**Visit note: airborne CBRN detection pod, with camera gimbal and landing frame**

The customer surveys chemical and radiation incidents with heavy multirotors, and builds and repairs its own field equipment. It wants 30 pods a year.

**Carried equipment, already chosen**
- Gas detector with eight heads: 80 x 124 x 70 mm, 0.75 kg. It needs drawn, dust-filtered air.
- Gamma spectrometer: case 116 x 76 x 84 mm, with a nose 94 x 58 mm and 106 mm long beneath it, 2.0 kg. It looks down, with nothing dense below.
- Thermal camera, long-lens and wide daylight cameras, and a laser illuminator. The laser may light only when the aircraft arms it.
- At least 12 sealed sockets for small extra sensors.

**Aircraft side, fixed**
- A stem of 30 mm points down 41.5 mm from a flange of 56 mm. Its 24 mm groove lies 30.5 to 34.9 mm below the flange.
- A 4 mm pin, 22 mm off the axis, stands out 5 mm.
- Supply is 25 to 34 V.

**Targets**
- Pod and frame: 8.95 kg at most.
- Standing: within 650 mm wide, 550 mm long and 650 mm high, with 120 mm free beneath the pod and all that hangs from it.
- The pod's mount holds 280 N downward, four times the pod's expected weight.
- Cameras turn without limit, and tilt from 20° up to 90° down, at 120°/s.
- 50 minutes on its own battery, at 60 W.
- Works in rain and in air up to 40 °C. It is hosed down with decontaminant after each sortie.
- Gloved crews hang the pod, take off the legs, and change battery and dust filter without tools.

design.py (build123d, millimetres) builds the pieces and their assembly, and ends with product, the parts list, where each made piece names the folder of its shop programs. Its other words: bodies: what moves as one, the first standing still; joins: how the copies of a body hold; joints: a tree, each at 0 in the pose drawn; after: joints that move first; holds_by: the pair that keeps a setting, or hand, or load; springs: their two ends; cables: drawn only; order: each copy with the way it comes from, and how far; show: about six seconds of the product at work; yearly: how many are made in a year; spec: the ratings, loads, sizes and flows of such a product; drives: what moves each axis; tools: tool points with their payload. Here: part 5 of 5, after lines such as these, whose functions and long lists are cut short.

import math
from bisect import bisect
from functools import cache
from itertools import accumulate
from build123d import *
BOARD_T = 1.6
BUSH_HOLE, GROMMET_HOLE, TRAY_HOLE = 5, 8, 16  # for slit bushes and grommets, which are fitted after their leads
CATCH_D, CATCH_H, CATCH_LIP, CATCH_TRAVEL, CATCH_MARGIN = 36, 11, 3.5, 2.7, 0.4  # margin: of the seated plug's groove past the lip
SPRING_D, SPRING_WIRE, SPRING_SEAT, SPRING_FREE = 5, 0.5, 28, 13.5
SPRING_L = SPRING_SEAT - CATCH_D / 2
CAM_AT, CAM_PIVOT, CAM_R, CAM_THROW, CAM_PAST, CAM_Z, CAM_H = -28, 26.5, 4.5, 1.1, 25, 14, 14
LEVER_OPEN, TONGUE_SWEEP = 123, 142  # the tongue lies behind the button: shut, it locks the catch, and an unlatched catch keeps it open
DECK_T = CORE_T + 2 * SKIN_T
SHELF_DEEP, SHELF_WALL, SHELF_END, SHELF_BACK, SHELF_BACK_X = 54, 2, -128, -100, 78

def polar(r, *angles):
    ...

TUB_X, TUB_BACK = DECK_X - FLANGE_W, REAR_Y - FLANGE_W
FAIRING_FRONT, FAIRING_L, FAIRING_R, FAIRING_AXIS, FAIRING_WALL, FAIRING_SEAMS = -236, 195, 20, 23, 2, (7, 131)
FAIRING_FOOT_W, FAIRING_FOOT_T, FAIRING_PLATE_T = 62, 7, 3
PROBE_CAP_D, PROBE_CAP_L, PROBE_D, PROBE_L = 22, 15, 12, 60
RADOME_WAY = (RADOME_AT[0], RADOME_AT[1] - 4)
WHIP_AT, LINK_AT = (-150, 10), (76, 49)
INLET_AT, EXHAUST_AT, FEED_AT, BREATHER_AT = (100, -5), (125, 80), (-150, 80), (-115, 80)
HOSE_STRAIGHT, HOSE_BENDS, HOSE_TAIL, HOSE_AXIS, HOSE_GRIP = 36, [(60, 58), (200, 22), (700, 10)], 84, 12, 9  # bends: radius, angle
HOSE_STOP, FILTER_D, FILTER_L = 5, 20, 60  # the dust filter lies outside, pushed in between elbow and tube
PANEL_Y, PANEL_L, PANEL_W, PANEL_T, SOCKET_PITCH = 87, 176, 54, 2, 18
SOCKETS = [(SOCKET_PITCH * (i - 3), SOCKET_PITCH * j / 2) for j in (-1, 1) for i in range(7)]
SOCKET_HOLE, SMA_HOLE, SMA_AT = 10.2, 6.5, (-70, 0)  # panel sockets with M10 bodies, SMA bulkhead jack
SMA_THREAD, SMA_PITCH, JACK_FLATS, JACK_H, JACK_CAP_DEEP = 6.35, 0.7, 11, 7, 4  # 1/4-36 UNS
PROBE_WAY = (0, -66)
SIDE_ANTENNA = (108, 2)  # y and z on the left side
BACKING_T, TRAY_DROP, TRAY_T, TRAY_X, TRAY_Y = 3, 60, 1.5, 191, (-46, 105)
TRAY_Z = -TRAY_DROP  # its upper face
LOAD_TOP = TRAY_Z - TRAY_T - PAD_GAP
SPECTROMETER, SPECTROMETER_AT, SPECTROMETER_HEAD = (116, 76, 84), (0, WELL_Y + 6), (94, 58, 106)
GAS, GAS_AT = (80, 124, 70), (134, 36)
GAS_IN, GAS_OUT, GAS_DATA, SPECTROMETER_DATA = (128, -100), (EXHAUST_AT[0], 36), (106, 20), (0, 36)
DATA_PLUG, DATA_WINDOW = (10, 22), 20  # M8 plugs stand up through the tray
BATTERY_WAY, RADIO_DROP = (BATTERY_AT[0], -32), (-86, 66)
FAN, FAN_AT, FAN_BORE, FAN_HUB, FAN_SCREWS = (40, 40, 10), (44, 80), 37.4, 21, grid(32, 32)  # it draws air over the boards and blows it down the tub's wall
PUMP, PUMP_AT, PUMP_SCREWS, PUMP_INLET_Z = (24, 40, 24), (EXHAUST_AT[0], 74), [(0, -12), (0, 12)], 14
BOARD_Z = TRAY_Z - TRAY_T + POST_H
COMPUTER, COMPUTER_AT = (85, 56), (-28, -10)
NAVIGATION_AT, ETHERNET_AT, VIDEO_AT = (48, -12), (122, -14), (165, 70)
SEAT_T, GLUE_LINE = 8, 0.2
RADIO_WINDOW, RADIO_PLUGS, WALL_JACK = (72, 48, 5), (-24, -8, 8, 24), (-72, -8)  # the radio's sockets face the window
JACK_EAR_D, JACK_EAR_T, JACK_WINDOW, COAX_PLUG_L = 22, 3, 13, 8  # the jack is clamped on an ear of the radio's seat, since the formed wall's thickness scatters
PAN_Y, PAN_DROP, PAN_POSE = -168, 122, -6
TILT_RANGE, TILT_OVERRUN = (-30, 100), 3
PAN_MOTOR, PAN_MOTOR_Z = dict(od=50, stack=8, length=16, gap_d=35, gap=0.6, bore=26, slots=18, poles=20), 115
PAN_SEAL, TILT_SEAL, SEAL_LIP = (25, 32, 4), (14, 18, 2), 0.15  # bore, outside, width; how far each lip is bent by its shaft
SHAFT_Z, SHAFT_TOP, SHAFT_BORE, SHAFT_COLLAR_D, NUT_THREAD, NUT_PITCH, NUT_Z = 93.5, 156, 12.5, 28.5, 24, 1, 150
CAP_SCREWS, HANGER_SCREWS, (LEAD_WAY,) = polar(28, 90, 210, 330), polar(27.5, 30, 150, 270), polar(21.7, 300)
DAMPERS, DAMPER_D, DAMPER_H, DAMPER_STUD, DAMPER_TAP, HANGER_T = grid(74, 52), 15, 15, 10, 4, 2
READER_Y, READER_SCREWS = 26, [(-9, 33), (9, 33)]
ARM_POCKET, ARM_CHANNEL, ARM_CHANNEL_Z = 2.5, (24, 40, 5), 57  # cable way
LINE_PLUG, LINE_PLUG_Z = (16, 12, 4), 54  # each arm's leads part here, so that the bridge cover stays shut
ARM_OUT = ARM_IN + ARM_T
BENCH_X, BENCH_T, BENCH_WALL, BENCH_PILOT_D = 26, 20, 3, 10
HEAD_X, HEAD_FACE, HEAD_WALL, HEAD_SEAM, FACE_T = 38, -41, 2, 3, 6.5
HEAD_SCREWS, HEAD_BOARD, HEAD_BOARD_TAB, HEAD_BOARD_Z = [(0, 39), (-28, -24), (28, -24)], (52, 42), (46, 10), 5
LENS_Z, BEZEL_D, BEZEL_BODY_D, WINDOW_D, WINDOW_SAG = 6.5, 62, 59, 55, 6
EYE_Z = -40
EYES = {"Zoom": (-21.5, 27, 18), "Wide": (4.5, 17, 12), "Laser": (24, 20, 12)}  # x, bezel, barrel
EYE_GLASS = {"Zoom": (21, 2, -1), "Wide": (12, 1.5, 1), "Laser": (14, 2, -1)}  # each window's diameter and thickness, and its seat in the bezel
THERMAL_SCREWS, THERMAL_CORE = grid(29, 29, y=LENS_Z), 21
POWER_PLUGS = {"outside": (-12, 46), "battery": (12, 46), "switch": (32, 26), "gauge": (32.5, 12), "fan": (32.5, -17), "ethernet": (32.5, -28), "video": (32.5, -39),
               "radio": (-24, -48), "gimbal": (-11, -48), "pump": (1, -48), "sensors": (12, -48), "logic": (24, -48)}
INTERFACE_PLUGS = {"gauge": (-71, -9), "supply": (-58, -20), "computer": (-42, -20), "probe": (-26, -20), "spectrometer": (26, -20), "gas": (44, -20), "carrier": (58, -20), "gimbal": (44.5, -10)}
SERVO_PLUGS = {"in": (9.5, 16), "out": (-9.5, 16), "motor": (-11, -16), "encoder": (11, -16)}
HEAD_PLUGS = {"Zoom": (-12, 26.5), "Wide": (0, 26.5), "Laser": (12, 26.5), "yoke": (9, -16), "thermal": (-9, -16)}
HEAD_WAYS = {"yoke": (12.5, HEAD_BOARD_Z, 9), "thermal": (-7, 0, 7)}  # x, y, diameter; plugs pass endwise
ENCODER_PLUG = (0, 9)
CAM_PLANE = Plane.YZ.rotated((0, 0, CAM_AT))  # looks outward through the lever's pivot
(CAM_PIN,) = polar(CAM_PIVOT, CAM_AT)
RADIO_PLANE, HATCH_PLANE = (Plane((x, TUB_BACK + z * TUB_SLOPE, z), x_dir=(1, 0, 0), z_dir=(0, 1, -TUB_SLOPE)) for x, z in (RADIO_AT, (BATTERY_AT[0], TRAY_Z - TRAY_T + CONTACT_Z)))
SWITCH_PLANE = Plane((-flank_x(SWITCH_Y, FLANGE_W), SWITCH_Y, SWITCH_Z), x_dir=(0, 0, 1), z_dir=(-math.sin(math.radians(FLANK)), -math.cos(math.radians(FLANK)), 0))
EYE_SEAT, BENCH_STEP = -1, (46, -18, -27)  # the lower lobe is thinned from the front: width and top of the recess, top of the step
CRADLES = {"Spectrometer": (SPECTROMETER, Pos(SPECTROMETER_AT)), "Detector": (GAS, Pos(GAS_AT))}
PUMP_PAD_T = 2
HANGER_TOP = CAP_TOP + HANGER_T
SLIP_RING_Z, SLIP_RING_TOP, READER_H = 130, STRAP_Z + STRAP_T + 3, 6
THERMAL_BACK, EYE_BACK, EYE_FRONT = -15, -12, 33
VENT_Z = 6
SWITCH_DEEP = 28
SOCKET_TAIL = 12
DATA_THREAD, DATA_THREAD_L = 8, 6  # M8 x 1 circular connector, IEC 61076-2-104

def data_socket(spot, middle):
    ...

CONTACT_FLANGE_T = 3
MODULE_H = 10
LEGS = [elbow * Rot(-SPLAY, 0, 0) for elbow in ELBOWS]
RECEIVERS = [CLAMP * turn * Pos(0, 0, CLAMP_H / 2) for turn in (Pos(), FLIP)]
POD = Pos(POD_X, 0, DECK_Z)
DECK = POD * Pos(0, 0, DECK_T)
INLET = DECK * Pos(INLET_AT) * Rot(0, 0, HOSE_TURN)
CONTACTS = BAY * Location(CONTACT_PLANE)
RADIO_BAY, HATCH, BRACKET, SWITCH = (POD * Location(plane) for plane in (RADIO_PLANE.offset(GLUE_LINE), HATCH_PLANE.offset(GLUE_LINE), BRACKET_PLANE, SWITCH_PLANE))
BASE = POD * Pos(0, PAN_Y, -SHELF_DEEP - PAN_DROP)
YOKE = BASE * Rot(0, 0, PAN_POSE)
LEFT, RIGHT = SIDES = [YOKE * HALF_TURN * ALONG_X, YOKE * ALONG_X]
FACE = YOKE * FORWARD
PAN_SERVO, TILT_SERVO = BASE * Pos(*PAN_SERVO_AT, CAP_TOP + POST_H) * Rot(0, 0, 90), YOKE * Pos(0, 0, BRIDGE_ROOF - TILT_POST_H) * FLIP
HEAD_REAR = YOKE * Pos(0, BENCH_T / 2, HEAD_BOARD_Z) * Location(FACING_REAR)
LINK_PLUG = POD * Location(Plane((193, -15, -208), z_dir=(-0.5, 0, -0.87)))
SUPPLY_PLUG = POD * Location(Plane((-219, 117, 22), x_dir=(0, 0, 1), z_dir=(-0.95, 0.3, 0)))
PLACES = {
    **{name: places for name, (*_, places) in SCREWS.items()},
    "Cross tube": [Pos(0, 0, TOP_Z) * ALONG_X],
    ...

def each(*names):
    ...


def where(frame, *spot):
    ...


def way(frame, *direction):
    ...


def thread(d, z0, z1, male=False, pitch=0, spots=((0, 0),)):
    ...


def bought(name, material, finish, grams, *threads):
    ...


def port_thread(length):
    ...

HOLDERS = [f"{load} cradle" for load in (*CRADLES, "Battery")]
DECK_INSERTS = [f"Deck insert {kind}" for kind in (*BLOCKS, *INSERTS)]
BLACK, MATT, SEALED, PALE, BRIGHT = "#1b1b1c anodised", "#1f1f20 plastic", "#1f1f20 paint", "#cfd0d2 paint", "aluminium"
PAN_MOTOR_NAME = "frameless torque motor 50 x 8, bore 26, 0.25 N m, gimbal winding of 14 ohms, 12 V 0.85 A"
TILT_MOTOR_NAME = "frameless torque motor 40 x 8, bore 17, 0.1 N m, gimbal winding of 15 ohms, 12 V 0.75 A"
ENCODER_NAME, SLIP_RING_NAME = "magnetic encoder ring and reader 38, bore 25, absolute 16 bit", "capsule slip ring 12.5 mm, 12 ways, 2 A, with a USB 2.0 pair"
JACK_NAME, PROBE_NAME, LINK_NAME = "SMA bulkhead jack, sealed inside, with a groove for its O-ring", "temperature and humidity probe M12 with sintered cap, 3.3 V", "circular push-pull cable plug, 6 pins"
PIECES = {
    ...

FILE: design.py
    "Air filter": bought("disposable in-line dust filter 20 x 69, plug-in stem 8, push-in for tube 8", "PP", "black plastic", 9),
    **{name: bought("push-in fitting M10 x 1 for tube 4", "brass", "nickel", 8, port_thread(6)) for name in ("Inlet fitting", "Exhaust fitting")},
    "Breather": bought("pressure-equalising vent M10 x 1 with PTFE membrane and carbon filter", "PA6", "black plastic", 2, port_thread(8)),
    "Exhaust vent": bought("exhaust breather M10 x 1 with rain cap", "stainless steel", "stainless steel", 7, port_thread(6)),
    "Link gland": bought("cable gland M10 x 1 for cable 4 to 6", "PA6", "black plastic", 3, port_thread(15)),
    "Feed gland": bought("low cable gland M10 x 1 for two wires", "PA6", "black plastic", 2, port_thread(15)),
    "Link boot": bought(LINK_NAME, "PVC", "black plastic", 2), "Link plug": bought(LINK_NAME, "zinc, nickel plated", "nickel", 10),
    "Supply plug": bought("XT60 plug, 60 A", "PA6", "#e0a020 plastic", 4),
    "Radio": bought("encrypted mesh radio module, 15 V 10 W, Ethernet", "aluminium", BRIGHT, 97),
    "Spectrometer": bought("locating gamma spectrometer, 12 V 5 W", "cased instrument", "#d8b020 plastic", 2000, thread(DATA_THREAD, 0, -DATA_THREAD_L - 2, False, 1, data_socket(SPECTROMETER_DATA, SPECTROMETER_AT))),
    "Detector": bought("gas detector with eight sensor heads, 12 V 3 W", "cased instrument", "#506070 plastic", 750, thread(DATA_THREAD, 0, -DATA_THREAD_L - 2, False, 1, data_socket(GAS_DATA, GAS_AT))),
    "Data plug": bought("circular cable plug M8 x 1, four pins, moulded on its lead", "TPU and brass", "black plastic", 4, thread(DATA_THREAD, 0, -DATA_THREAD_L, True, 1)),
    "Fan": bought("axial fan 40 x 40 x 10, 12 V 1 W, 11 m3/h", "PBT", "black plastic", 17),
    "Battery": bought("lithium polymer pack 5S 18.5 V 4 Ah with protection board and thermistor, slide-in, keyed", "pouch cells in a hard case", "#2850a0 plastic", 500),
    "Contact block": bought("blade contact block for a slide-in pack, three blades, 15 A", "PA6 and brass", "black plastic", 5),
    "Air pump": bought("diaphragm air pump 12 V 1 W, 0.5 l/min", "PPS and steel", "grey plastic", 40, thread(3, 0, 7, spots=PUMP_SCREWS)),
    "Computer": bought("single-board computer with flash storage, 5 V 6 W", "FR4", "green plastic", 60),
    "Navigation module": bought("GNSS, barometer and inertial module, 5 V 0.5 W", "FR4", "green plastic", 14),
    "Ethernet switch": bought("five-port Ethernet switch module, 5 V 1 W", "FR4", "green plastic", 14),
    "Video encoder": bought("H.264 video encoder module for three USB cameras, 5 V 2 W", "FR4", "green plastic", 18),
    "Pan stator": bought(PAN_MOTOR_NAME, "silicon steel and copper", "copper", 83), "Pan rotor": bought(PAN_MOTOR_NAME, "steel ring with neodymium magnets", "nickel", 32),
    "Tilt stator": bought(TILT_MOTOR_NAME, "silicon steel and copper", "copper", 60), "Tilt rotor": bought(TILT_MOTOR_NAME, "steel ring with neodymium magnets", "nickel", 22),
    "Pan wave washer": {**bought("wave washer for a bearing of 37, free height 2", "spring steel", "steel", 1), "flexible": True},
    "Tilt wave washer": {**bought("wave washer for a bearing of 21, free height 1.6, 10 N at 0.8", "spring steel", "steel", 0.3), "flexible": True},
    "Circlip": {**bought("external circlip 12 x 1, DIN 471", "spring steel", "blackened steel", 0.5), "flexible": True},
    # The lips press with about 0.1 N a mm, and drag with 0.015 N m on the pan shaft and 0.005 N m on each trunnion
    **{name: bought(f"low-friction rotary seal {d} x {outside} x {width}, PTFE-faced lip without spring", "rubber FKM", "black rubber", grams)
       for name, (d, outside, width), grams in (("Pan seal", PAN_SEAL, 1.5), ("Tilt seal", TILT_SEAL, 0.3))},
    "Base seal": bought("round bellows 125 x 110, two folds, 10 long", "rubber CR", "black rubber", 10),
    "Arm plug": bought("in-line plug and socket, ten pins at 1.25, 1 A, keyed", "PA66", "white plastic", 0.6),
    "Encoder ring": bought(ENCODER_NAME, "steel with a magnetised rim", "steel", 24), "Encoder reader": bought(ENCODER_NAME, "potted board", "black plastic", 3),
    "Slip ring capsule": bought(SLIP_RING_NAME, "PBT, gold contacts", "black plastic", 7), "Slip ring stem": bought(SLIP_RING_NAME, "PBT, gold contacts", "black plastic", 1),
    **{name: bought(f"slit rubber cable bush for a {hole} mm hole and 2 mm cable", "rubber", "black rubber", grams) for name, hole, grams in (("Lead bush", BUSH_HOLE, 0.3), ("Probe bush", GROMMET_HOLE, 0.8))},
    "Shaft liner": bought("silicone sleeve 13 x 10, slit, cut to 40", "silicone", "white plastic", 2.5),
    "Trunnion liner": bought("silicone sleeve 8 x 6, slit, cut to 20", "silicone", "white plastic", 0.6),  # the lead is potted in its inner end
    "Grommet": bought("slit rubber grommet for an 8 mm hole in 1.5 mm sheet, bore 4.8", "rubber", "black rubber", 0.3),
    "Tray grommet": bought("slit rubber grommet for a 16 mm hole in 1.5 mm sheet, bore 12", "rubber", "black rubber", 0.8),
    "Damper": bought("silicone buffer mount 15 x 15 M4, stud 10 mm and tapped hole, 6 N/mm", "silicone on steel plates", "#4080c0 plastic", 7,
                     thread(4, 0, DAMPER_TAP), thread(4, DAMPER_H, DAMPER_H + DAMPER_STUD, True)),
    "Thermal camera": bought("uncooled thermal camera 640 x 512 with lens, USB video and control, 5 V 1 W", "aluminium and germanium", BLACK, 48, thread(2, 0, 5, spots=[(x, y - LENS_Z) for x, y in THERMAL_SCREWS])),
    "Zoom module": bought("daylight camera 10 megapixel with long lens, USB video and control, 5 V 1 W", "aluminium and glass", BLACK, 22),
    "Wide module": bought("daylight camera with wide lens, 90 degrees across the diagonal, USB video and control, 5 V 0.5 W", "aluminium and glass", BLACK, 10),
    "Laser module": bought("laser illuminator 300 mW with driver, 5 V 1 W", "aluminium and glass", BLACK, 12),
    "Main window": bought("coated germanium meniscus window 55, afocal", "germanium", "chrome", 36),
    **{f"{eye} window": bought(f"coated glass window {d} x {thickness}", "glass", "#101216 plastic", round(d * d * thickness / 500, 1)) for eye, (d, thickness, _) in EYE_GLASS.items()},
    **{name: {"bought": f"ORING {size}", "finish": "black rubber"} for name, size in {"Bezel seal": "62x1.5", "Head seal": "29x2", "Plug seal": "49x2", "Jack seal": "7x1"}.items()},
}

PIECES["Pan shaft"]["threads"] = thread(NUT_THREAD, SHAFT_TOP, NUT_Z - 1, True, NUT_PITCH)
PIECES["Pan nut"]["threads"] = thread(NUT_THREAD, NUT_Z, NUT_Z + 5, False, NUT_PITCH)

YOKE_BODY = each("Pan shaft", "Shaft liner", "Pan rotor", "Pan bearing inner", "Pan spacer", "Pan nut", "Pan platter", "Platter pin", "Encoder ring", "Slip ring capsule", "Bridge", "Bridge cover", "Shaft screw",
                 "Servo post", "Tilt servo screw", "Bridge cover screw", "Yoke arm", "Arm pin", "Arm screw", "Arm plug", "Bridge gasket", "Slot gasket", "Cover gasket", "Motor cover", "Cable cover", "Cover screw", "Tilt motor housing",
                 "Tilt bearing housing", "Housing screw", "Tilt bearing outer", "Tilt seal", "Tilt wave washer", "Tilt stator", "Encoder board") + ["Servo board-2"]
HEAD_BODY = each("Optical bench", "Drive trunnion", "Cable trunnion", "Trunnion liner", "Trunnion screw", "Tilt bearing inner", "Tilt spacer", "Tilt rotor", "Encoder magnet", "Circlip", "Thermal camera", "Camera screw",
                 "Head board", "Head board screw", "Front shell", "Rear shell", "Shell insert", "Shell screw", "Stop pin", "Main bezel", "Main window", "Bezel seal", "Purge insert", "Purge screw",
                 "Head seal", "Chin gasket", "Crown gasket", "Balance weight", "Weight insert", "Weight screw", *(f"{eye} {part}" for eye in EYES for part in ("bezel", "window", "module")))


def pairs(how, name, hosts):
    """Joins each copy to its host: one for all, or the hosts share the copies evenly."""
    copies, hosts = each(name), each(hosts) if isinstance(hosts, str) else hosts
    return [[copy, hosts[i * len(hosts) // len(copies)], how] for i, copy in enumerate(copies)]


JOINS = [
    *pairs("clamp", "Centre clamp", "Cross tube"), *pairs("clamp", "Cross tee", "Cross tube"), *pairs("clamp", "Cross tee", "Side tube"), *pairs("clamp", "Leg elbow", each("Side tube") * 2),
    *pairs("clamp", "Leg", "Leg elbow"), *pairs("clamp", "Rail tee", "Leg"), *pairs("clamp", "Rail tee", "Rail"), *pairs("press", "Foot", "Leg"), *pairs("glue", "Lever nut", "Leg elbow"),
    *pairs("glue", "Cross tee", "Cross tube"), *pairs("glue", "Leg elbow", each("Side tube") * 2), *pairs("glue", "Rail tee", "Leg"), *pairs("glue", "Rail tee", "Rail"),
    *pairs("press", "Cam pin", "Receiver"), *pairs("glue", "Shoe pad", "Shoe"), *pairs("press", "Clock pin", "Mount plug"), *pairs("press", "Plug seal", "Mount plug"),
    *pairs("glue", "Lower skin", "Deck core"), *pairs("glue", "Upper skin", "Deck core"),
    *[join for insert in DECK_INSERTS for layer in ("Lower skin", "Upper skin") for join in pairs("glue", insert, layer)],
    *pairs("glue", "Tub", "Tub rim"), *pairs("glue", "Well", "Tub"), *pairs("glue", "Well seam", "Well"), *pairs("glue", "Radio", "Radio cover"), *pairs("glue", "Radome", "Upper skin"), *pairs("glue", "Satellite antenna", "Upper skin"),

    *pairs("press", "Probe insert", "Probe fairing"), *pairs("press", "Probe bush", "Upper skin"), *pairs("press", "Air filter", "Air elbow"), *pairs("press", "Sampling tube", "Air filter"), *pairs("press", "Socket cap", "Device socket"),
    *pairs("press", "Board standoff", "Equipment tray"), *pairs("press", "Cradle insert", each(*HOLDERS)),
    *pairs("press", "Contact insert", "Battery cradle"), *pairs("press", "Lid insert", "Hatch seat"), *pairs("press", "Radio insert", "Radio seat"),
    *pairs("glue", "Hatch seat", "Tub"), *pairs("glue", "Radio seat", "Tub"), *pairs("glue", "Lid pad", "Battery lid"), *pairs("glue", "Bay collar", "Battery cradle"),
    *pairs("glue", "Foam pad", [host for load in CRADLES for host in (f"{load} cradle-1", "Equipment tray-1")]),
    *pairs("glue", "Pan stator", "Pan housing"), *pairs("glue", "Pan rotor", "Pan shaft"), *pairs("glue", "Slip ring capsule", "Pan shaft"), *pairs("press", "Pan seal", "Pan housing"),
    *pairs("glue", "Pan bearing inner", "Pan shaft"), ["Pan bearing outer-1", "Pan housing-1", "press"], *pairs("glue", "Base seal", "Pan skirt"), *pairs("glue", "Base seal", "Shelf"),
    *pairs("press", "Strap standoff", "Gimbal plate"), *pairs("press", "Servo standoff", "Gimbal plate"), *pairs("press", "Slip ring stem", "Grommet"),
    *pairs("press", "Arm pin", "Bridge"), *pairs("press", "Platter pin", "Bridge"), *pairs("glue", "Arm plug", "Yoke arm"), *pairs("glue", "Slot gasket", "Bridge cover"), ["Tilt bearing outer-1", "Tilt motor housing-1", "press"],
    *pairs("glue", "Tilt bearing inner", each("Drive trunnion", "Cable trunnion")), *pairs("press", "Tilt seal", each("Tilt motor housing", "Tilt bearing housing")),
    *pairs("glue", "Tilt stator", "Tilt motor housing"), *pairs("glue", "Encoder board", "Tilt motor housing"), *pairs("glue", "Tilt spacer", "Drive trunnion"), *pairs("glue", "Tilt rotor", "Tilt spacer"),
    *pairs("glue", "Encoder magnet", "Drive trunnion"), *pairs("snap", "Circlip", "Cable trunnion"), *pairs("glue", "Trunnion liner", "Cable trunnion"), *pairs("press", "Lead bush", "Pan cap"), *pairs("press", "Shaft liner", "Pan shaft"),
    *pairs("glue", "Main bezel", "Front shell"), *pairs("glue", "Main window", "Main bezel"), *pairs("press", "Bezel seal", "Main bezel"),
    *pairs("press", "Head seal", each("Drive trunnion", "Cable trunnion")), *pairs("glue", "Chin gasket", "Front shell"), *pairs("glue", "Crown gasket", "Front shell"),
    *[[f"{eye} {part}-1", f"{host}-1", "glue"] for eye in EYES for part, host in (("bezel", "Front shell"), ("window", f"{eye} bezel"), ("module", "Optical bench"))],
    *pairs("press", "Shell insert", "Front shell"), *pairs("press", "Purge insert", "Front shell"), *pairs("press", "Weight insert", "Rear shell"), *pairs("glue", "Stop pin", "Rear shell"),
]

ABOVE, BELOW = [0, 0, 1], [0, 0, -1]
AHEAD, BEHIND = way(FACE, 0, 0, 1), way(FACE, 0, 0, -1)
TO_LEFT, TO_RIGHT, OUT_OF_TUB = (way(frame, 0, 0, 1) for frame in (*SIDES, HATCH))


def put(names, side=None, travel=30, **more):
    """A step: all copies of the named pieces, single copies, or a group."""
    copies = [copy for name in ([names] if isinstance(names, str) else names) for copy in (each(name) if name in PLACES else [name])]
    return {"put": copies, **({"from": side, "travel": travel} if side else {}), **more}


def along(name, travel=30, sign=1, only=None):
    """Steps that bring a piece's copies along their own z axes, those with the same axis together."""
    ways = {}
    for copy, place in list(zip(each(name), PLACES[name]))[only or slice(None)]:
        ways.setdefault(tuple(way(place, 0, 0, sign)), []).append(copy)
    return [put(copies, list(side), travel) for side, copies in ways.items()]


def group(name, *steps):
    return {"group": name, "steps": list(steps)}


def coupling_steps(i):
    receiver, n = RECEIVERS[i], i + 1
    outward, base, mouth = way(receiver * Location(CAM_PLANE), 0, 0, 1), way(receiver, 0, 0, -1), way(receiver, 0, 0, 1)
    return [group(f"coupling {n}", put(f"Receiver-{n}"), group(f"shoe {n}", put(f"Shoe-{n}"), put(f"Shoe pad-{n}", [-v for v in outward], 5)), put(f"@shoe {n}", outward, 20),
                  put(f"Cam lever-{n}", outward, 30, turn={"at": where(receiver, *CAM_PIN, 0), "axis": mouth, "angle": 60}), put(f"Cam pin-{n}", mouth, 40),
                  put(f"Catch-{n}", base, 30), put(f"Catch spring-{n}", base, 10)),
            put(f"@coupling {n}", mouth, 20), *along("Receiver screw", 55, only=slice(4 * i, 4 * n))]


def leg_steps(i):
    name, a, b = ("front legs", "rear legs")[i], 2 * i + 1, 2 * i + 2
    down = way(LEGS[2 * i], 0, 0, -1)
    return [group(name, put(f"Rail-{i + 1}"), put(f"Rail tee-{a}", [-1, 0, 0], 45), put(f"Rail tee-{b}", [1, 0, 0], 45), put([f"Leg-{a}", f"Leg-{b}"], [-v for v in down], 50),
                  *along("Rail nut", 10, only=slice(8 * i, 8 * i + 8)), *along("Rail screw", 20, only=slice(8 * i, 8 * i + 8)), put([f"Foot-{a}", f"Foot-{b}"], down, 15)),
            put(f"@{name}", down, 55)]


def basket_steps(i, load):
    pads = each("Foam pad")[4 * i:4 * i + 4]
    return [group(load.lower(), put(f"{load} cradle"), *along("Cradle insert", 10, only=slice(4 * i, 4 * i + 4)), put(pads[:2], ABOVE, 100), put(load, ABOVE, 200)), put(pads[2:], BELOW, 10),
            put(f"@{load.lower()}", BELOW, 20), *along("Cradle screw", 12, only=slice(4 * i, 4 * i + 4))]


def arm_steps(i):
    n, side = i + 1, (TO_LEFT, TO_RIGHT)[i]
    inside = [put("Tilt wave washer", side, 20)] if i else []
    return [group(f"arm {n}", put(f"Yoke arm-{n}"), put(("Tilt motor housing", "Tilt bearing housing")[i], side, 20), *along("Housing screw", 12, only=slice(4 * i, 4 * n)), *inside,
                  put([f"Tilt bearing outer-{n}", f"Tilt bearing inner-{n}"], side, 28), put(f"Tilt seal-{n}", [-v for v in side], 5))]


ORDER = [
    put("Cross tube"), put("Centre clamp", [1, 0, 0], 250), put("Cross tee-1", [-1, 0, 0], 55), put("Cross tee-2", [1, 0, 0], 55), put("Side tube", [0, -1, 0], 110), *along("Pinch screw", 25),
    put(["Leg elbow-1", "Leg elbow-2"], [0, -1, 0], 40), put(["Leg elbow-3", "Leg elbow-4"], [0, 1, 0], 40), *along("Elbow nut", 15), *along("Elbow screw", 25),
    *leg_steps(0), *leg_steps(1), *along("Lever nut", 12), *along("Lever washer", 10), *along("Wing lever", 30), *coupling_steps(0), *coupling_steps(1),
    group("pod",
          put("Lower skin"), put("Deck core", ABOVE, 20), put(DECK_INSERTS, ABOVE, 15), put("Upper skin", ABOVE, 20),
          group("plug", put("Mount plug"), put("Clock pin", ABOVE, 20), put("Plug seal", BELOW, 10)), put("@plug", ABOVE, 20), put("Backing plate", BELOW, 10), *along("Mount bolt", 35), put(["Inner post", "Outer post"], BELOW, 15),
          put(["Probe bush", "Satellite antenna", "Whip antenna", "Air elbow", "Exhaust vent", "Breather", "Link gland", "Feed gland"], ABOVE, 18), put("Radome", ABOVE, 15), put(["Inlet fitting", "Exhaust fitting"], BELOW, 10),
          group("probe", put("Probe plate"), put("Probe", [0, -1, 0], 65), put("Probe nut", [0, 1, 0], 65)),
          group("fairing", put("Probe fairing"), *along("Probe insert", 8), put("@probe", [0, -1, 0], 65), *along("Probe screw", 12)), put("@fairing", ABOVE, 10), *along("Fairing screw", 20),
          group("tray", put("Equipment tray"), put("Board standoff", BELOW, 12), put("Tray grommet", ABOVE, 8), put("Pump pad", ABOVE, 10), put("Air pump", ABOVE, 10), *along("Pump screw", 12),
                put("Fan", BELOW, 10), *along("Fan screw", 20), *along("Fan nut", 10),
                *[step for i, load in enumerate(CRADLES) for step in basket_steps(i, load)], put("Data plug", ABOVE, 15),
                group("bay", put("Battery cradle"), *along("Cradle insert", 10, only=slice(8, 12)), *along("Contact insert", 10), *along("Contact block", 15), *along("Contact screw", 12), *along("Bay collar", 10)),
                put("@bay", BELOW, 20), *along("Cradle screw", 12, only=slice(8, 12)),
                put(["Power board", "Interface board", "Computer", "Navigation module", "Ethernet switch", "Video encoder"], ABOVE, 15), *along("Board screw", 15)),
          put("@tray", BELOW, 60), *along("Tray screw", 15),
          # The panel lies beside the deck's window while its long leads are plugged in through it
          group("panel", put("Socket panel"), put("Jack seal-1", ABOVE, 5), put(["Device socket", "Antenna jack-1"], ABOVE, 15), put(["Socket nut", "Jack nut-1"], BELOW, 15), put(["Socket cap", "Jack cap"], ABOVE, 8)),
          put("Panel gasket", ABOVE, 10), put("@panel", ABOVE, 20), *along("Panel screw", 15),
          group("shelf",
                group("head",
                      put("Optical bench"), put("Drive trunnion", TO_LEFT, 10), put("Cable trunnion", TO_RIGHT, 10), *along("Trunnion screw", 12), *along("Head seal", 30), put("Trunnion liner", TO_RIGHT, 25), put("Thermal camera", AHEAD, 20), *along("Camera screw", 25),
                      put([f"{eye} module" for eye in EYES], AHEAD, 32), put("Head board", BEHIND, 10), *along("Head board screw", 10),
                      group("face", put("Front shell"), *along("Shell insert", 15), *along("Purge insert", 8), *along("Purge screw", 8), put(["Main bezel", *(f"{eye} bezel" for eye in EYES)], AHEAD, 10),
                            put(["Main window", *(f"{eye} window" for eye in EYES)], AHEAD, 10), put("Bezel seal", AHEAD, 10), put(["Chin gasket", "Crown gasket"], BEHIND, 10)),
                      put("@face", AHEAD, 50),
                      group("back", put("Rear shell"), *along("Weight insert", 50), put("Balance weight", AHEAD, 50), *along("Weight screw", 50), *along("Stop pin", 14)),
                      put("@back", BEHIND, 30), *along("Shell screw", 65)),
                *arm_steps(0), *arm_steps(1),
                group("base",
                      put("Pan housing"), put(["Pan bearing outer-1", "Pan bearing inner-1"], ABOVE, 35), put("Pan stator", ABOVE, 25),
                      group("spindle", put("Pan shaft"), put("Pan rotor", ABOVE, 45), put("Pan spacer", ABOVE, 35)), put("@spindle", ABOVE, 45),
                      put(["Pan bearing outer-2", "Pan bearing inner-2"], ABOVE, 25), put("Pan wave washer", ABOVE, 20), put("Pan cap", ABOVE, 30), *along("Cap screw", 20), put("Lead bush", ABOVE, 16),
                      put("Encoder ring", ABOVE, 20), put("Pan nut", ABOVE, 10), put(["Slip ring capsule", "Slip ring stem"], ABOVE, 30), put("Skirt gasket", ABOVE, 55), put("Pan skirt", ABOVE, 70), *along("Skirt screw", 12),
                      put("Base seal", ABOVE, 10), put("Pan seal", BELOW, 10), put("Pan platter", BELOW, 10),
                      group("bridge", put("Bridge"), *along("Arm pin", 10), put("Platter pin", ABOVE, 10), put("Servo post", BELOW, 10)), put("@bridge", BELOW, 10), *along("Shaft screw", 20), put("Shaft liner", BELOW, 45),
                      put("Servo board-2", BELOW, 10), *along("Tilt servo screw", 10),
                      # The board's pigtails are plugged in first, and lie in the cover's slots until the arms are on
                      group("bridge cover", put("Bridge cover"), put("Bridge gasket", ABOVE, 10), *along("Slot gasket", 10)), put("@bridge cover", BELOW, 25), *along("Bridge cover screw", 25)),
                put("@base"), put("@head", AHEAD, 100), put("@arm 1", TO_LEFT, 30), put("@arm 2", TO_RIGHT, 20), *along("Arm screw", 15),
                put("Tilt spacer", TO_LEFT, 22), put("Tilt stator", TO_LEFT, 22), put("Tilt rotor", TO_LEFT, 20), put("Encoder magnet", TO_LEFT, 10), put("Encoder board", TO_LEFT, 10),
                put("Circlip", TO_RIGHT, 12), *along("Arm plug", 10), *along("Cover gasket", 15), put("Motor cover", TO_LEFT, 20), put("Cable cover", TO_RIGHT, 10), *along("Cover screw", 15),
                group("shelf shell", put("Shelf"), *along("Switch", 35), put("Switch nut", path=[way(SWITCH, 0, 0, -SWITCH_DEEP), [35, -15, 0], [0, 0, 50]]), put("Damper", ABOVE, 50), *along("Damper foot screw", 15), put("Shelf gasket", ABOVE, 10)),
                put("@shelf shell", ABOVE, 50),
                group("hanger", put("Gimbal plate"), put(["Strap standoff", "Servo standoff"], BELOW, 20), put("Servo board-1", ABOVE, 10), *along("Pan servo screw", 10)),
                put("@hanger", ABOVE, 40), *along("Hanger screw", 12), *along("Damper nut", 12), put("Encoder reader", ABOVE, 35), *along("Reader screw", 10),
                group("strap", put("Slip ring strap"), put("Grommet", ABOVE, 8)), put("@strap", ABOVE, 20), *along("Strap screw", 10)),
          put("@shelf", BELOW, 20), *along("Shelf screw", 25),
          group("tub", put("Tub"), put("Tub rim", BELOW, 180), put("Well", ABOVE, 270), put("Well seam", in_place="poured"), put("Tub gasket", ABOVE, 10), put(["Hatch seat", "Radio seat"], OUT_OF_TUB, 10), put(["Lid insert", "Radio insert"], OUT_OF_TUB, 10),
                put(["Hatch gasket", "Radio gasket", "Jack seal-2"], OUT_OF_TUB, 10), put("Antenna jack-2", OUT_OF_TUB, 12), *along("Jack nut", 12, only=slice(1, 2)),
                *along("Antenna bracket", 10), *along("Bracket screw", 15), *along("Ground disc", 10), *along("Side antenna", 10), *along("Antenna plug", 8)),
          put("@tub", BELOW, 270), *along("Tub screw", 270), put("Air filter", way(INLET, 1, 0, 0), 12), put("Sampling tube", way(INLET, 1, 0, 0), 12),
          # The radio's looped leads are drawn out through the wall's window and plugged in outside
          group("radio", put("Radio cover"), *along("Radio", 20, -1)), put("@radio", OUT_OF_TUB, 10), *along("Radio screw", 25)),
    put("@pod", BELOW, 50, aside={"Catch-2": way(RECEIVERS[1], CATCH_TRAVEL, 0, 0)}),  # the lower lever is open for this step and shut after it
    put("Battery", [0, 1, 0], 120), group("lid", put("Battery lid"), *along("Lid pad", 30, -1)), put("@lid", OUT_OF_TUB, 30), *along("Lid screw", 12),
    put(["Link boot", "Link plug"], BELOW, 20), put("Supply plug", [-1, 0, 0], 10),
]


def cable(d, *spots, frame=POD, body="pod", finish="black rubber", bend=3.6, last=None):
    """A cable along straight runs, its corners bent to bend x d; last: the body that its last run lies on."""
    spots = [Vector(s) for s in spots]
    runs = [(b - a).normalized() for a, b in zip(spots, spots[1:])]
    through = [(spots[0], runs[0])]
    for corner, before, after in zip(spots[1:], runs, runs[1:]):
        back = bend * d * math.tan(math.radians(before.get_angle(after)) / 2)
        through += [(corner - before * back, before), (corner + after * back, after)]
    through.append((spots[-1], runs[-1]))
    through = [p for p, q in zip(through, through[1:]) if (p[0] - q[0]).length > 0.5] + through[-1:]
    return {"d": d, "finish": finish, "through": [[last if last and i >= len(through) - 3 else body, where(frame, *p), way(frame, *v)] for i, (p, v) in enumerate(through)]}


def hanging(d, finish, *spots):
    """A free cable through (place, direction) pairs."""
    return {"d": d, "finish": finish, "through": [["pod", where(POD, *p), list(Vector(v).normalized())] for p, v in spots]}


def arch(d, a, b, z, *via, **more):
    """From a to b, by way of the level z."""
    return cable(d, a, (*a[:2], z), *[(*v, z) for v in via], (*b[:2], z), b, **more)


def socket(board, spot, frame=POD):
    return tuple((frame.inverse() * board * Pos(*spot, BOARD_T)).position)


def module_top(middle, x=0, y=0):
    return (middle[0] + x, middle[1] + y, BOARD_Z + MODULE_H)


POWER = {name: socket(PLACES["Power board"][0], spot) for name, spot in POWER_PLUGS.items()}
INTERFACE = {name: socket(PLACES["Interface board"][0], spot) for name, spot in INTERFACE_PLUGS.items()}
PAN = {name: socket(PAN_SERVO, spot) for name, spot in SERVO_PLUGS.items()}
TILT = {name: socket(TILT_SERVO, spot, YOKE) for name, spot in SERVO_PLUGS.items()}
HEAD = {name: socket(HEAD_REAR, spot, YOKE) for name, spot in HEAD_PLUGS.items()}
BASE_Z, CHANNEL_Z, LOOM_Z, ARM_WIRE_X = -SHELF_DEEP - PAN_DROP, DECK_T / 2, -26, 46.8
RADIO_SOCKETS = [tuple((POD.inverse() * PLACES["Radio"][0] * Pos(x, 0)).position) for x in RADIO_PLUGS]
JACK_INSIDE, JACK_OUTSIDE = (tuple(RADIO_PLANE.offset(GLUE_LINE).from_local_coords((*WALL_JACK, z))) for z in (JACK_EAR_T - 10, JACK_EAR_T + JACK_H + COAX_PLUG_L))
CONTACT_BACK = tuple((POD.inverse() * CONTACTS * Pos(0, 0, CONTACT_FLANGE_T)).position)
SWITCH_BACK = [tuple(SWITCH_PLANE.from_local_coords((0, 0, -z))) for z in (SWITCH_DEEP + 10, SWITCH_DEEP)]
PUMP_Z, FAN_Z, DATA_Z = TRAY_Z + PUMP_PAD_T, TRAY_Z - TRAY_T - FAN[2] / 2 - 2, LOAD_TOP + DATA_PLUG[1]
LINE_PLUG_X, LINE_PLUG_TOP, LINE_PLUG_END = ARM_OUT - ARM_POCKET + LINE_PLUG[2] / 2, LINE_PLUG_Z + LINE_PLUG[1] / 2, LINE_PLUG_Z - LINE_PLUG[1] / 2
RED, WHITE = "red plastic", "white plastic"


def to_shelf(start, x, z):
    """The corners from a socket in the tub up into the deck's channel."""
    return [start, (*start[:2], z), (start[0] + 30, -60, z), (x, -62, z), (x, -62, CHANNEL_Z)]


def to_radio(d, start, k, z):
    """Over the boards at the level z, down through the grommet, and by a service loop to the radio's k-th socket."""
    (dx, dy), (x, y, level), low = polar(3, 90 * k)[0], RADIO_SOCKETS[k], -150 + 6 * k
    drop = (RADIO_DROP[0] + dx, RADIO_DROP[1] + dy)
    return cable(d, start, (*start[:2], z), (*drop, z), (*drop, low), (x, drop[1], low), (x, drop[1], level), (x, y, level))


def to_gimbal(x, k):
    """The corners along the deck's channel and round a service loop in the shelf, to the pan board's plug; k counts the leads from the loop's inside."""
    plug, far, side, z = (PAN["in"][0], PAN["in"][1] + 2.5 * k), -190 - 3 * k, 75 + 2.5 * k, -10
    return [(x, -136, CHANNEL_Z), (x, -152, z), (x, far, z), (side, far, z), (side, plug[1], z), (*plug, z), (*plug, PAN["in"][2])]


def to_outlet(x, y):
    """From a device socket to the interface board, with a loop that lets the panel lie beside its window."""
    ends, turn = (x, PANEL_Y + y), (x + math.copysign(4.5, y), PANEL_Y - 45)
    return cable(2.5, (*ends, DECK_T + PANEL_T - SOCKET_TAIL), (*ends, -7), (*turn, -7), (*turn, -40), (*ends, -40), (*ends, BOARD_Z + BOARD_T))


def down_arm(d, side, y, *rest):
    """From an arm's plug out of its channel, and down under the cover."""
    return cable(d, (side * LINE_PLUG_X, y, LINE_PLUG_END), (side * LINE_PLUG_X, y, LINE_PLUG_END - 3), (side * ARM_WIRE_X, y, 35), *rest, frame=YOKE, body="yoke")


# Supply: 25 to 34 V, 3 A from the XT60 lead (5 A fuse, Schottky diode), or 16.4 to 21 V, 4 A from the battery (7 A fuse, ideal diode).
# The shelf's button holds the power board's main transistor on; released, it cuts every rail and so both drives.
# A comparator on the thermistor's line opens the same transistor when the pack reaches 60 degrees C, and closes it again at 50; the computer warns at 55.
# The pack's voltage and thermistor reach the interface board by the gauge lead: the computer warns at 17.5 V and closes its log at 16.5 V.
# A supervisor stops the converters at 16 V and starts them again at 17.8 V, each within 1%; a second one keeps the 5 V rail on to 15 V.
# 15 V, 1 A: radio. 12 V, fused at 2 A: gimbal. 5 V, 3 A: computer, Ethernet switch and video encoder, each by its own lead; the navigation module by the computer's USB.
# A second 12 V, 2 A: pump, fan and interface board, which feeds the detectors and the probe, and the device sockets through a switch and a shared 0.75 A fuse.
# Commands: radio, Ethernet switch, computer, USB to the interface board, and from there three RS-485 buses: the gimbal's, the detectors', and a protected one for the device sockets and the carrier.
# Pan motor, 0.29 N m an ampere, 0.68 A rated and 0.85 A peak, and ring encoder: servo board 1 (DRV8313, 2.5 A), by its motor and encoder sockets. The motor's flying leads are pinned once it is bonded in.
# Tilt motor, 0.133 N m an ampere, 0.45 A rated and 0.75 A peak, and encoder board: servo board 2, fed through the slip ring (two ways for each pole), by the left arm's plug.
# Cameras, laser and gyro, 0.4 A: head board, fed from servo board 2 by the right arm's plug and the hollow trunnion. Its hub joins the three cameras to the encoder's USB.
# The laser has supply only while the carrier's lead holds the arming line high and the head's controller keeps a timer triggered.
# The interface board's controller reads that line through 100k, so that it can lift it to 0.3 V at most.
# Each RS-485 bus has a TVS array on every board that it reaches. On each board, plugs that fit each other's sockets have the same voltage on the same pins.
# Power board: 15 V on JST XH 3, the gimbal on XH 4, the second 12 V on XH 2, 5 V on PH 2, the gauge on PH 4, the button on GH 2.
# Interface board: its supply on XH 2, 12 V with a bus on GH 4, the gimbal on GH 5, the carrier on GH 6, the gauge on PH 4, the probe on SH 4, USB on SH 5.
# Head board: the cameras on SH 4, the laser on SH 3.
# The gimbal's peak, 2 A, is shared by two 1 A contacts a pole. A cable of several cores is drawn as one
CABLES = [
    hanging(6, "black rubber", ((*LINK_AT, 10), (0, 0, 1)), ((*LINK_AT, 36), (0, 0, 1)), ((86, 38, 84), (0.4, -0.5, 0.75)), ((115, 2, 110), (0.7, -0.7, 0)), ((147, -28, 90), (0.7, -0.3, -0.65)),
            ((205, -24, 38), (0.65, 0.2, -0.72)), ((224, -15, 0), (0.17, 0, -1)), ((227, -15, -76), (0, 0, -1)), (tuple((POD.inverse() * LINK_PLUG).position), way(LINK_PLUG, 0, 0, 1))),
    cable(3, (*LINK_AT, 10), (*LINK_AT, -15), (*INTERFACE["carrier"][:2], -38), INTERFACE["carrier"]),
    *[hanging(2.6, finish, ((POWER["outside"][0], POWER["outside"][1] + y, POWER["outside"][2]), (0, 0, 1)), ((FEED_AT[0], FEED_AT[1] + y, DECK_T + 4), (0, 0, 1)),
              ((FEED_AT[0] - 12, FEED_AT[1] + 6 + y, z + 2), (-0.85, 0.5, 0)), (tuple((POD.inverse() * SUPPLY_PLUG * Pos(z - 26, 0, 0)).position), way(SUPPLY_PLUG, 0, 0, 1)))
      for finish, y, z in ((RED, -1.4, 25), ("black rubber", 1.4, 29))],
    *[cable(d, (CONTACT_BACK[0] + x, *CONTACT_BACK[1:]), (BATTERY_WAY[0] + x, BATTERY_WAY[1], CONTACT_BACK[2]), (BATTERY_WAY[0] + x, BATTERY_WAY[1], LOOM_Z),
            (POWER["battery"][0] + 2 * x, POWER["battery"][1], LOOM_Z), (POWER["battery"][0] + 2 * x, *POWER["battery"][1:]), finish=finish) for d, x, finish in ((2, -2, RED), (2, 0, "black rubber"), (1.3, 2, WHITE))],
    cable(2, POWER["switch"], (*POWER["switch"][:2], -20), (-100, -60, -20), (41, -62, -20), (41, -62, CHANNEL_Z), (41, -140, CHANNEL_Z), (41, -140, -20), (-40, -140, -20), (-60, -113, -30), *SWITCH_BACK),
    cable(3, *to_shelf(POWER["gimbal"], 52, LOOM_Z), *to_gimbal(52, 0)),
    cable(1.5, *to_shelf(INTERFACE["gimbal"], 48.5, -23), *to_gimbal(48.5, 1)),
    cable(2, module_top(VIDEO_AT), (*VIDEO_AT, -20), (115, -20, -20), (100, -62, -20), (46, -62, -20), (46, -62, CHANNEL_Z), *to_gimbal(46, 2)),
    to_radio(2.5, POWER["radio"], 1, -30), to_radio(2.5, module_top(ETHERNET_AT, -6, -8), 2, -14), to_radio(2, (*WHIP_AT, DECK_T - 8), 3, -18),
    cable(2, RADIO_SOCKETS[0], (RADIO_SOCKETS[0][0], 76, RADIO_SOCKETS[0][2]), (RADIO_SOCKETS[0][0], 76, -125), (JACK_INSIDE[0], 76, -125), (JACK_INSIDE[0], 76, JACK_INSIDE[2]), JACK_INSIDE),
    cable(2, JACK_OUTSIDE, (JACK_OUTSIDE[0], 136, JACK_OUTSIDE[2]), (JACK_OUTSIDE[0], 136, -60), (JACK_OUTSIDE[0], TUB_BACK + 2, -26), (-228, TUB_BACK + 1, -26), (-228, SIDE_ANTENNA[0], SIDE_ANTENNA[1] - 3.5)),
    *[arch(1.3, (POWER["pump"][0] + x, *POWER["pump"][1:]), (PUMP_AT[0] + x, PUMP_AT[1] - 10, PUMP_Z + PUMP[2]), -18 - x, finish=finish) for x, finish in ((-1, RED), (1, "black rubber"))],
    *[cable(1.3, (POWER["fan"][0], POWER["fan"][1] + y, POWER["fan"][2]), (POWER["fan"][0], POWER["fan"][1] + y, -36 + y), (RADIO_DROP[0] + 3.5, RADIO_DROP[1] + y, -36 + y), (RADIO_DROP[0] + 3.5, RADIO_DROP[1] + y, FAN_Z),
            (FAN_AT[0] - FAN[0] / 2, FAN_AT[1] - 8 + y, FAN_Z), finish=finish) for y, finish in ((-1, RED), (1, "black rubber"))],
    arch(3, POWER["logic"], module_top(COMPUTER_AT, -28), LOOM_Z), arch(2.5, POWER["ethernet"], module_top(ETHERNET_AT, -6, 10), -22), arch(2.5, POWER["video"], module_top(VIDEO_AT, 0, 10), -10, (100, 12)),
    arch(2.5, POWER["sensors"], INTERFACE["supply"], -32, (-100, 48)), arch(2, POWER["gauge"], INTERFACE["gauge"], -38),
    arch(2, module_top(COMPUTER_AT, -10, 20), INTERFACE["computer"], -30), arch(2, module_top(COMPUTER_AT, 28), module_top(NAVIGATION_AT, -8), -30),
    arch(2.5, module_top(COMPUTER_AT, 20, -10), module_top(ETHERNET_AT), LOOM_Z), arch(2.5, module_top(ETHERNET_AT, 6), module_top(VIDEO_AT, 0, -10), -30),
    arch(2, (*RADOME_WAY, DECK_T), module_top(NAVIGATION_AT, 0, -12), -14),
    arch(2, (SMA_AT[0], PANEL_Y + SMA_AT[1], DECK_T + PANEL_T - 10), module_top(NAVIGATION_AT, 0, 12), -16, (SMA_AT[0], 20)),
    cable(2, (0, FAIRING_FRONT - FAIRING_PLATE_T + PROBE_L, DECK_T + FAIRING_AXIS), (*PROBE_WAY, DECK_T + FAIRING_AXIS), (*PROBE_WAY, -22), (*INTERFACE["probe"][:2], -22), INTERFACE["probe"]),
    arch(2.5, (*SPECTROMETER_DATA, DATA_Z), INTERFACE["spectrometer"], -30), arch(2.5, (*GAS_DATA, DATA_Z), INTERFACE["gas"], -30, (92, 48)),
    *[to_outlet(x, y) for x, y in SOCKETS],
    cable(4, (*INLET_AT, -14), (*INLET_AT, -32), (GAS_IN[0], -58, -32), (GAS_IN[0], -58, GAS_IN[1]), (GAS_IN[0], GAS_AT[1] - GAS[1] / 2, GAS_IN[1]), finish=WHITE),
    cable(4, (*GAS_OUT, LOAD_TOP), (*GAS_OUT, PUMP_Z + PUMP_INLET_Z), (GAS_OUT[0], PUMP_AT[1] - PUMP[1] / 2, PUMP_Z + PUMP_INLET_Z), finish=WHITE),
    cable(4, (*EXHAUST_AT, PUMP_Z + PUMP[2]), (*EXHAUST_AT, -14), finish=WHITE),
    arch(2, PAN["out"], (0, PAN_Y, BASE_Z + SLIP_RING_TOP), -4), arch(2, PAN["motor"], (LEAD_WAY[0], PAN_Y + LEAD_WAY[1], BASE_Z + PAN_MOTOR_Z + 12), -6),
    arch(2, PAN["encoder"], (0, PAN_Y + READER_Y, BASE_Z + HANGER_TOP + READER_H), -14),
    arch(2, (0, 0, SLIP_RING_Z), TILT["in"], 68, frame=YOKE, body="yoke"),
    *[cable(d, TILT[plug], (*TILT[plug][:2], z), (side * 26, y, z), (side * LINE_PLUG_X, y, z), (side * LINE_PLUG_X, y, LINE_PLUG_TOP), frame=YOKE, body="yoke")
      for d, plug, side, y, z in ((1.2, "motor", -1, 2, 69), (1.2, "encoder", -1, -2, 71), (2, "out", 1, 0, 68.5))],
    down_arm(1.2, -1, 2, (-ARM_WIRE_X, 2, 24.5), (-51, 2, 18.3)), down_arm(1.2, -1, -2, (-ARM_WIRE_X, -2, 24.5), (-53.8, -2, 19.5), (-53.8, -2, ENCODER_PLUG[1] + 2)),
    down_arm(2, 1, 0, (ARM_WIRE_X, 0, 0), (BENCH_X, 0, 0)),
    cable(2, (BENCH_X, 0, 0), (HEAD_WAYS["yoke"][0], 0, 0), (HEAD_WAYS["yoke"][0], 20, 0), (HEAD["yoke"][0], 20, HEAD["yoke"][2]), HEAD["yoke"], frame=YOKE, body="head"),
    cable(1.2, (HEAD_WAYS["thermal"][0], -BENCH_T / 2 - THERMAL_BACK, HEAD_BOARD_Z), (HEAD_WAYS["thermal"][0], 18, HEAD_BOARD_Z), (HEAD["thermal"][0], 18, HEAD["thermal"][2]), HEAD["thermal"], frame=YOKE, body="head"),
    *[cable(1.2, (x, -EYE_SEAT - EYE_BACK, EYE_Z + 3), (x, 21, EYE_Z + 3), (HEAD[eye][0], 21, HEAD[eye][2]), HEAD[eye], frame=YOKE, body="head") for eye, (x, *_) in EYES.items()],
]

COUPLINGS = list(zip(("upper", "lower"), (1, 2), RECEIVERS))

product = {
    "name": "Drone-carried CBRN detection pod with camera gimbal and landing frame",
    "yearly": 30,
    "pieces": PIECES,
    "bodies": {"pod": each("Cross tube"), "yoke": YOKE_BODY, "head": HEAD_BODY,
               **{f"{level} {part}": [f"{piece}-{n}"] for level, n, _ in COUPLINGS for part, piece in (("catch", "Catch"), ("lever", "Cam lever"))}},
    "joins": JOINS,
    "joints": [
        {"name": "pan", "type": "hinge", "on": "pod", "moves": "yoke", "at": where(BASE, 0, 0, PAN_MOTOR_Z), "axis": [0, 0, 1]},
        {"name": "tilt", "type": "hinge", "on": "yoke", "moves": "head", "at": where(YOKE, 0, 0, 0), "axis": TO_RIGHT, "range": list(TILT_RANGE)},
        *[{"name": f"{level} catch", "type": "slide", "on": "pod", "moves": f"{level} catch", "at": where(r, 0, 0, CATCH_H / 2), "axis": way(r, 1, 0, 0), "range": [0, CATCH_TRAVEL],
           "after": {f"{level} lever": LEVER_OPEN}} for level, _, r in COUPLINGS],
        # A lever is held past centre by its squeezed pad; the upper one only once the carrier's plug is in
        *[{"name": f"{level} lever", "type": "hinge", "on": "pod", "moves": f"{level} lever", "at": where(r, *CAM_PIN, CAM_Z + CAM_H / 2), "axis": way(r, 0, 0, 1), "range": [0, LEVER_OPEN],
           "holds_by": [f"Cam lever-{n}", f"Shoe-{n}"]} for level, n, r in COUPLINGS],
    ],
    "springs": [{"copy": f"Catch spring-{n}", "from": ["pod", where(r, SPRING_SEAT, 0, SPRING_D / 2 + 0.2)], "to": [f"{level} catch", where(r, SPRING_SEAT - SPRING_L, 0, SPRING_D / 2 + 0.2)]} for level, n, r in COUPLINGS],
    "drives": [
        {"joint": "pan", "by": ["Pan stator-1", "Pan rotor-1"], "rated": 0.2, "peak": 0.25, "speed": 120},
        {"joint": "tilt", "by": ["Tilt stator-1", "Tilt rotor-1"], "rated": 0.06, "peak": 0.1, "speed": 120},
    ],
    "tools": [{"on": "Main window-1", "at": where(FACE, 0, LENS_Z, -HEAD_FACE), "payload_kg": 0}],  # the head carries only its own optics
    "cables": CABLES,
    "order": ORDER,
    "show": [{"move": {"pan": -60, "tilt": 25}, "seconds": 1}, {"move": {"pan": 70, "tilt": 45}, "seconds": 1.3}, {"move": {"pan": 180, "tilt": 90}, "seconds": 1.2},
             {"move": {"pan": 360, "tilt": -20}, "seconds": 1.8}, {"move": {"tilt": 0}, "seconds": 0.7}],
    "spec": {"grams": 8950,
             "volts": 18.5, "watts": 60, "run_hours": 0.83, "loads": [{"on": "Mount plug-1", "newtons": 280, "way": [0, 0, -1]}],
             "flows": [{"of": "air", "bar": 0.1, "in": where(INLET, HOSE_STOP + FILTER_L + 15, 0, HOSE_AXIS), "out": where(POD, *INLET_AT, -12), "bore": 3},
                       {"of": "air", "bar": 0.1, "in": where(POD, *EXHAUST_AT, -12), "out": where(DECK, EXHAUST_AT[0] + 4, EXHAUST_AT[1], VENT_Z), "bore": 3}]},
}
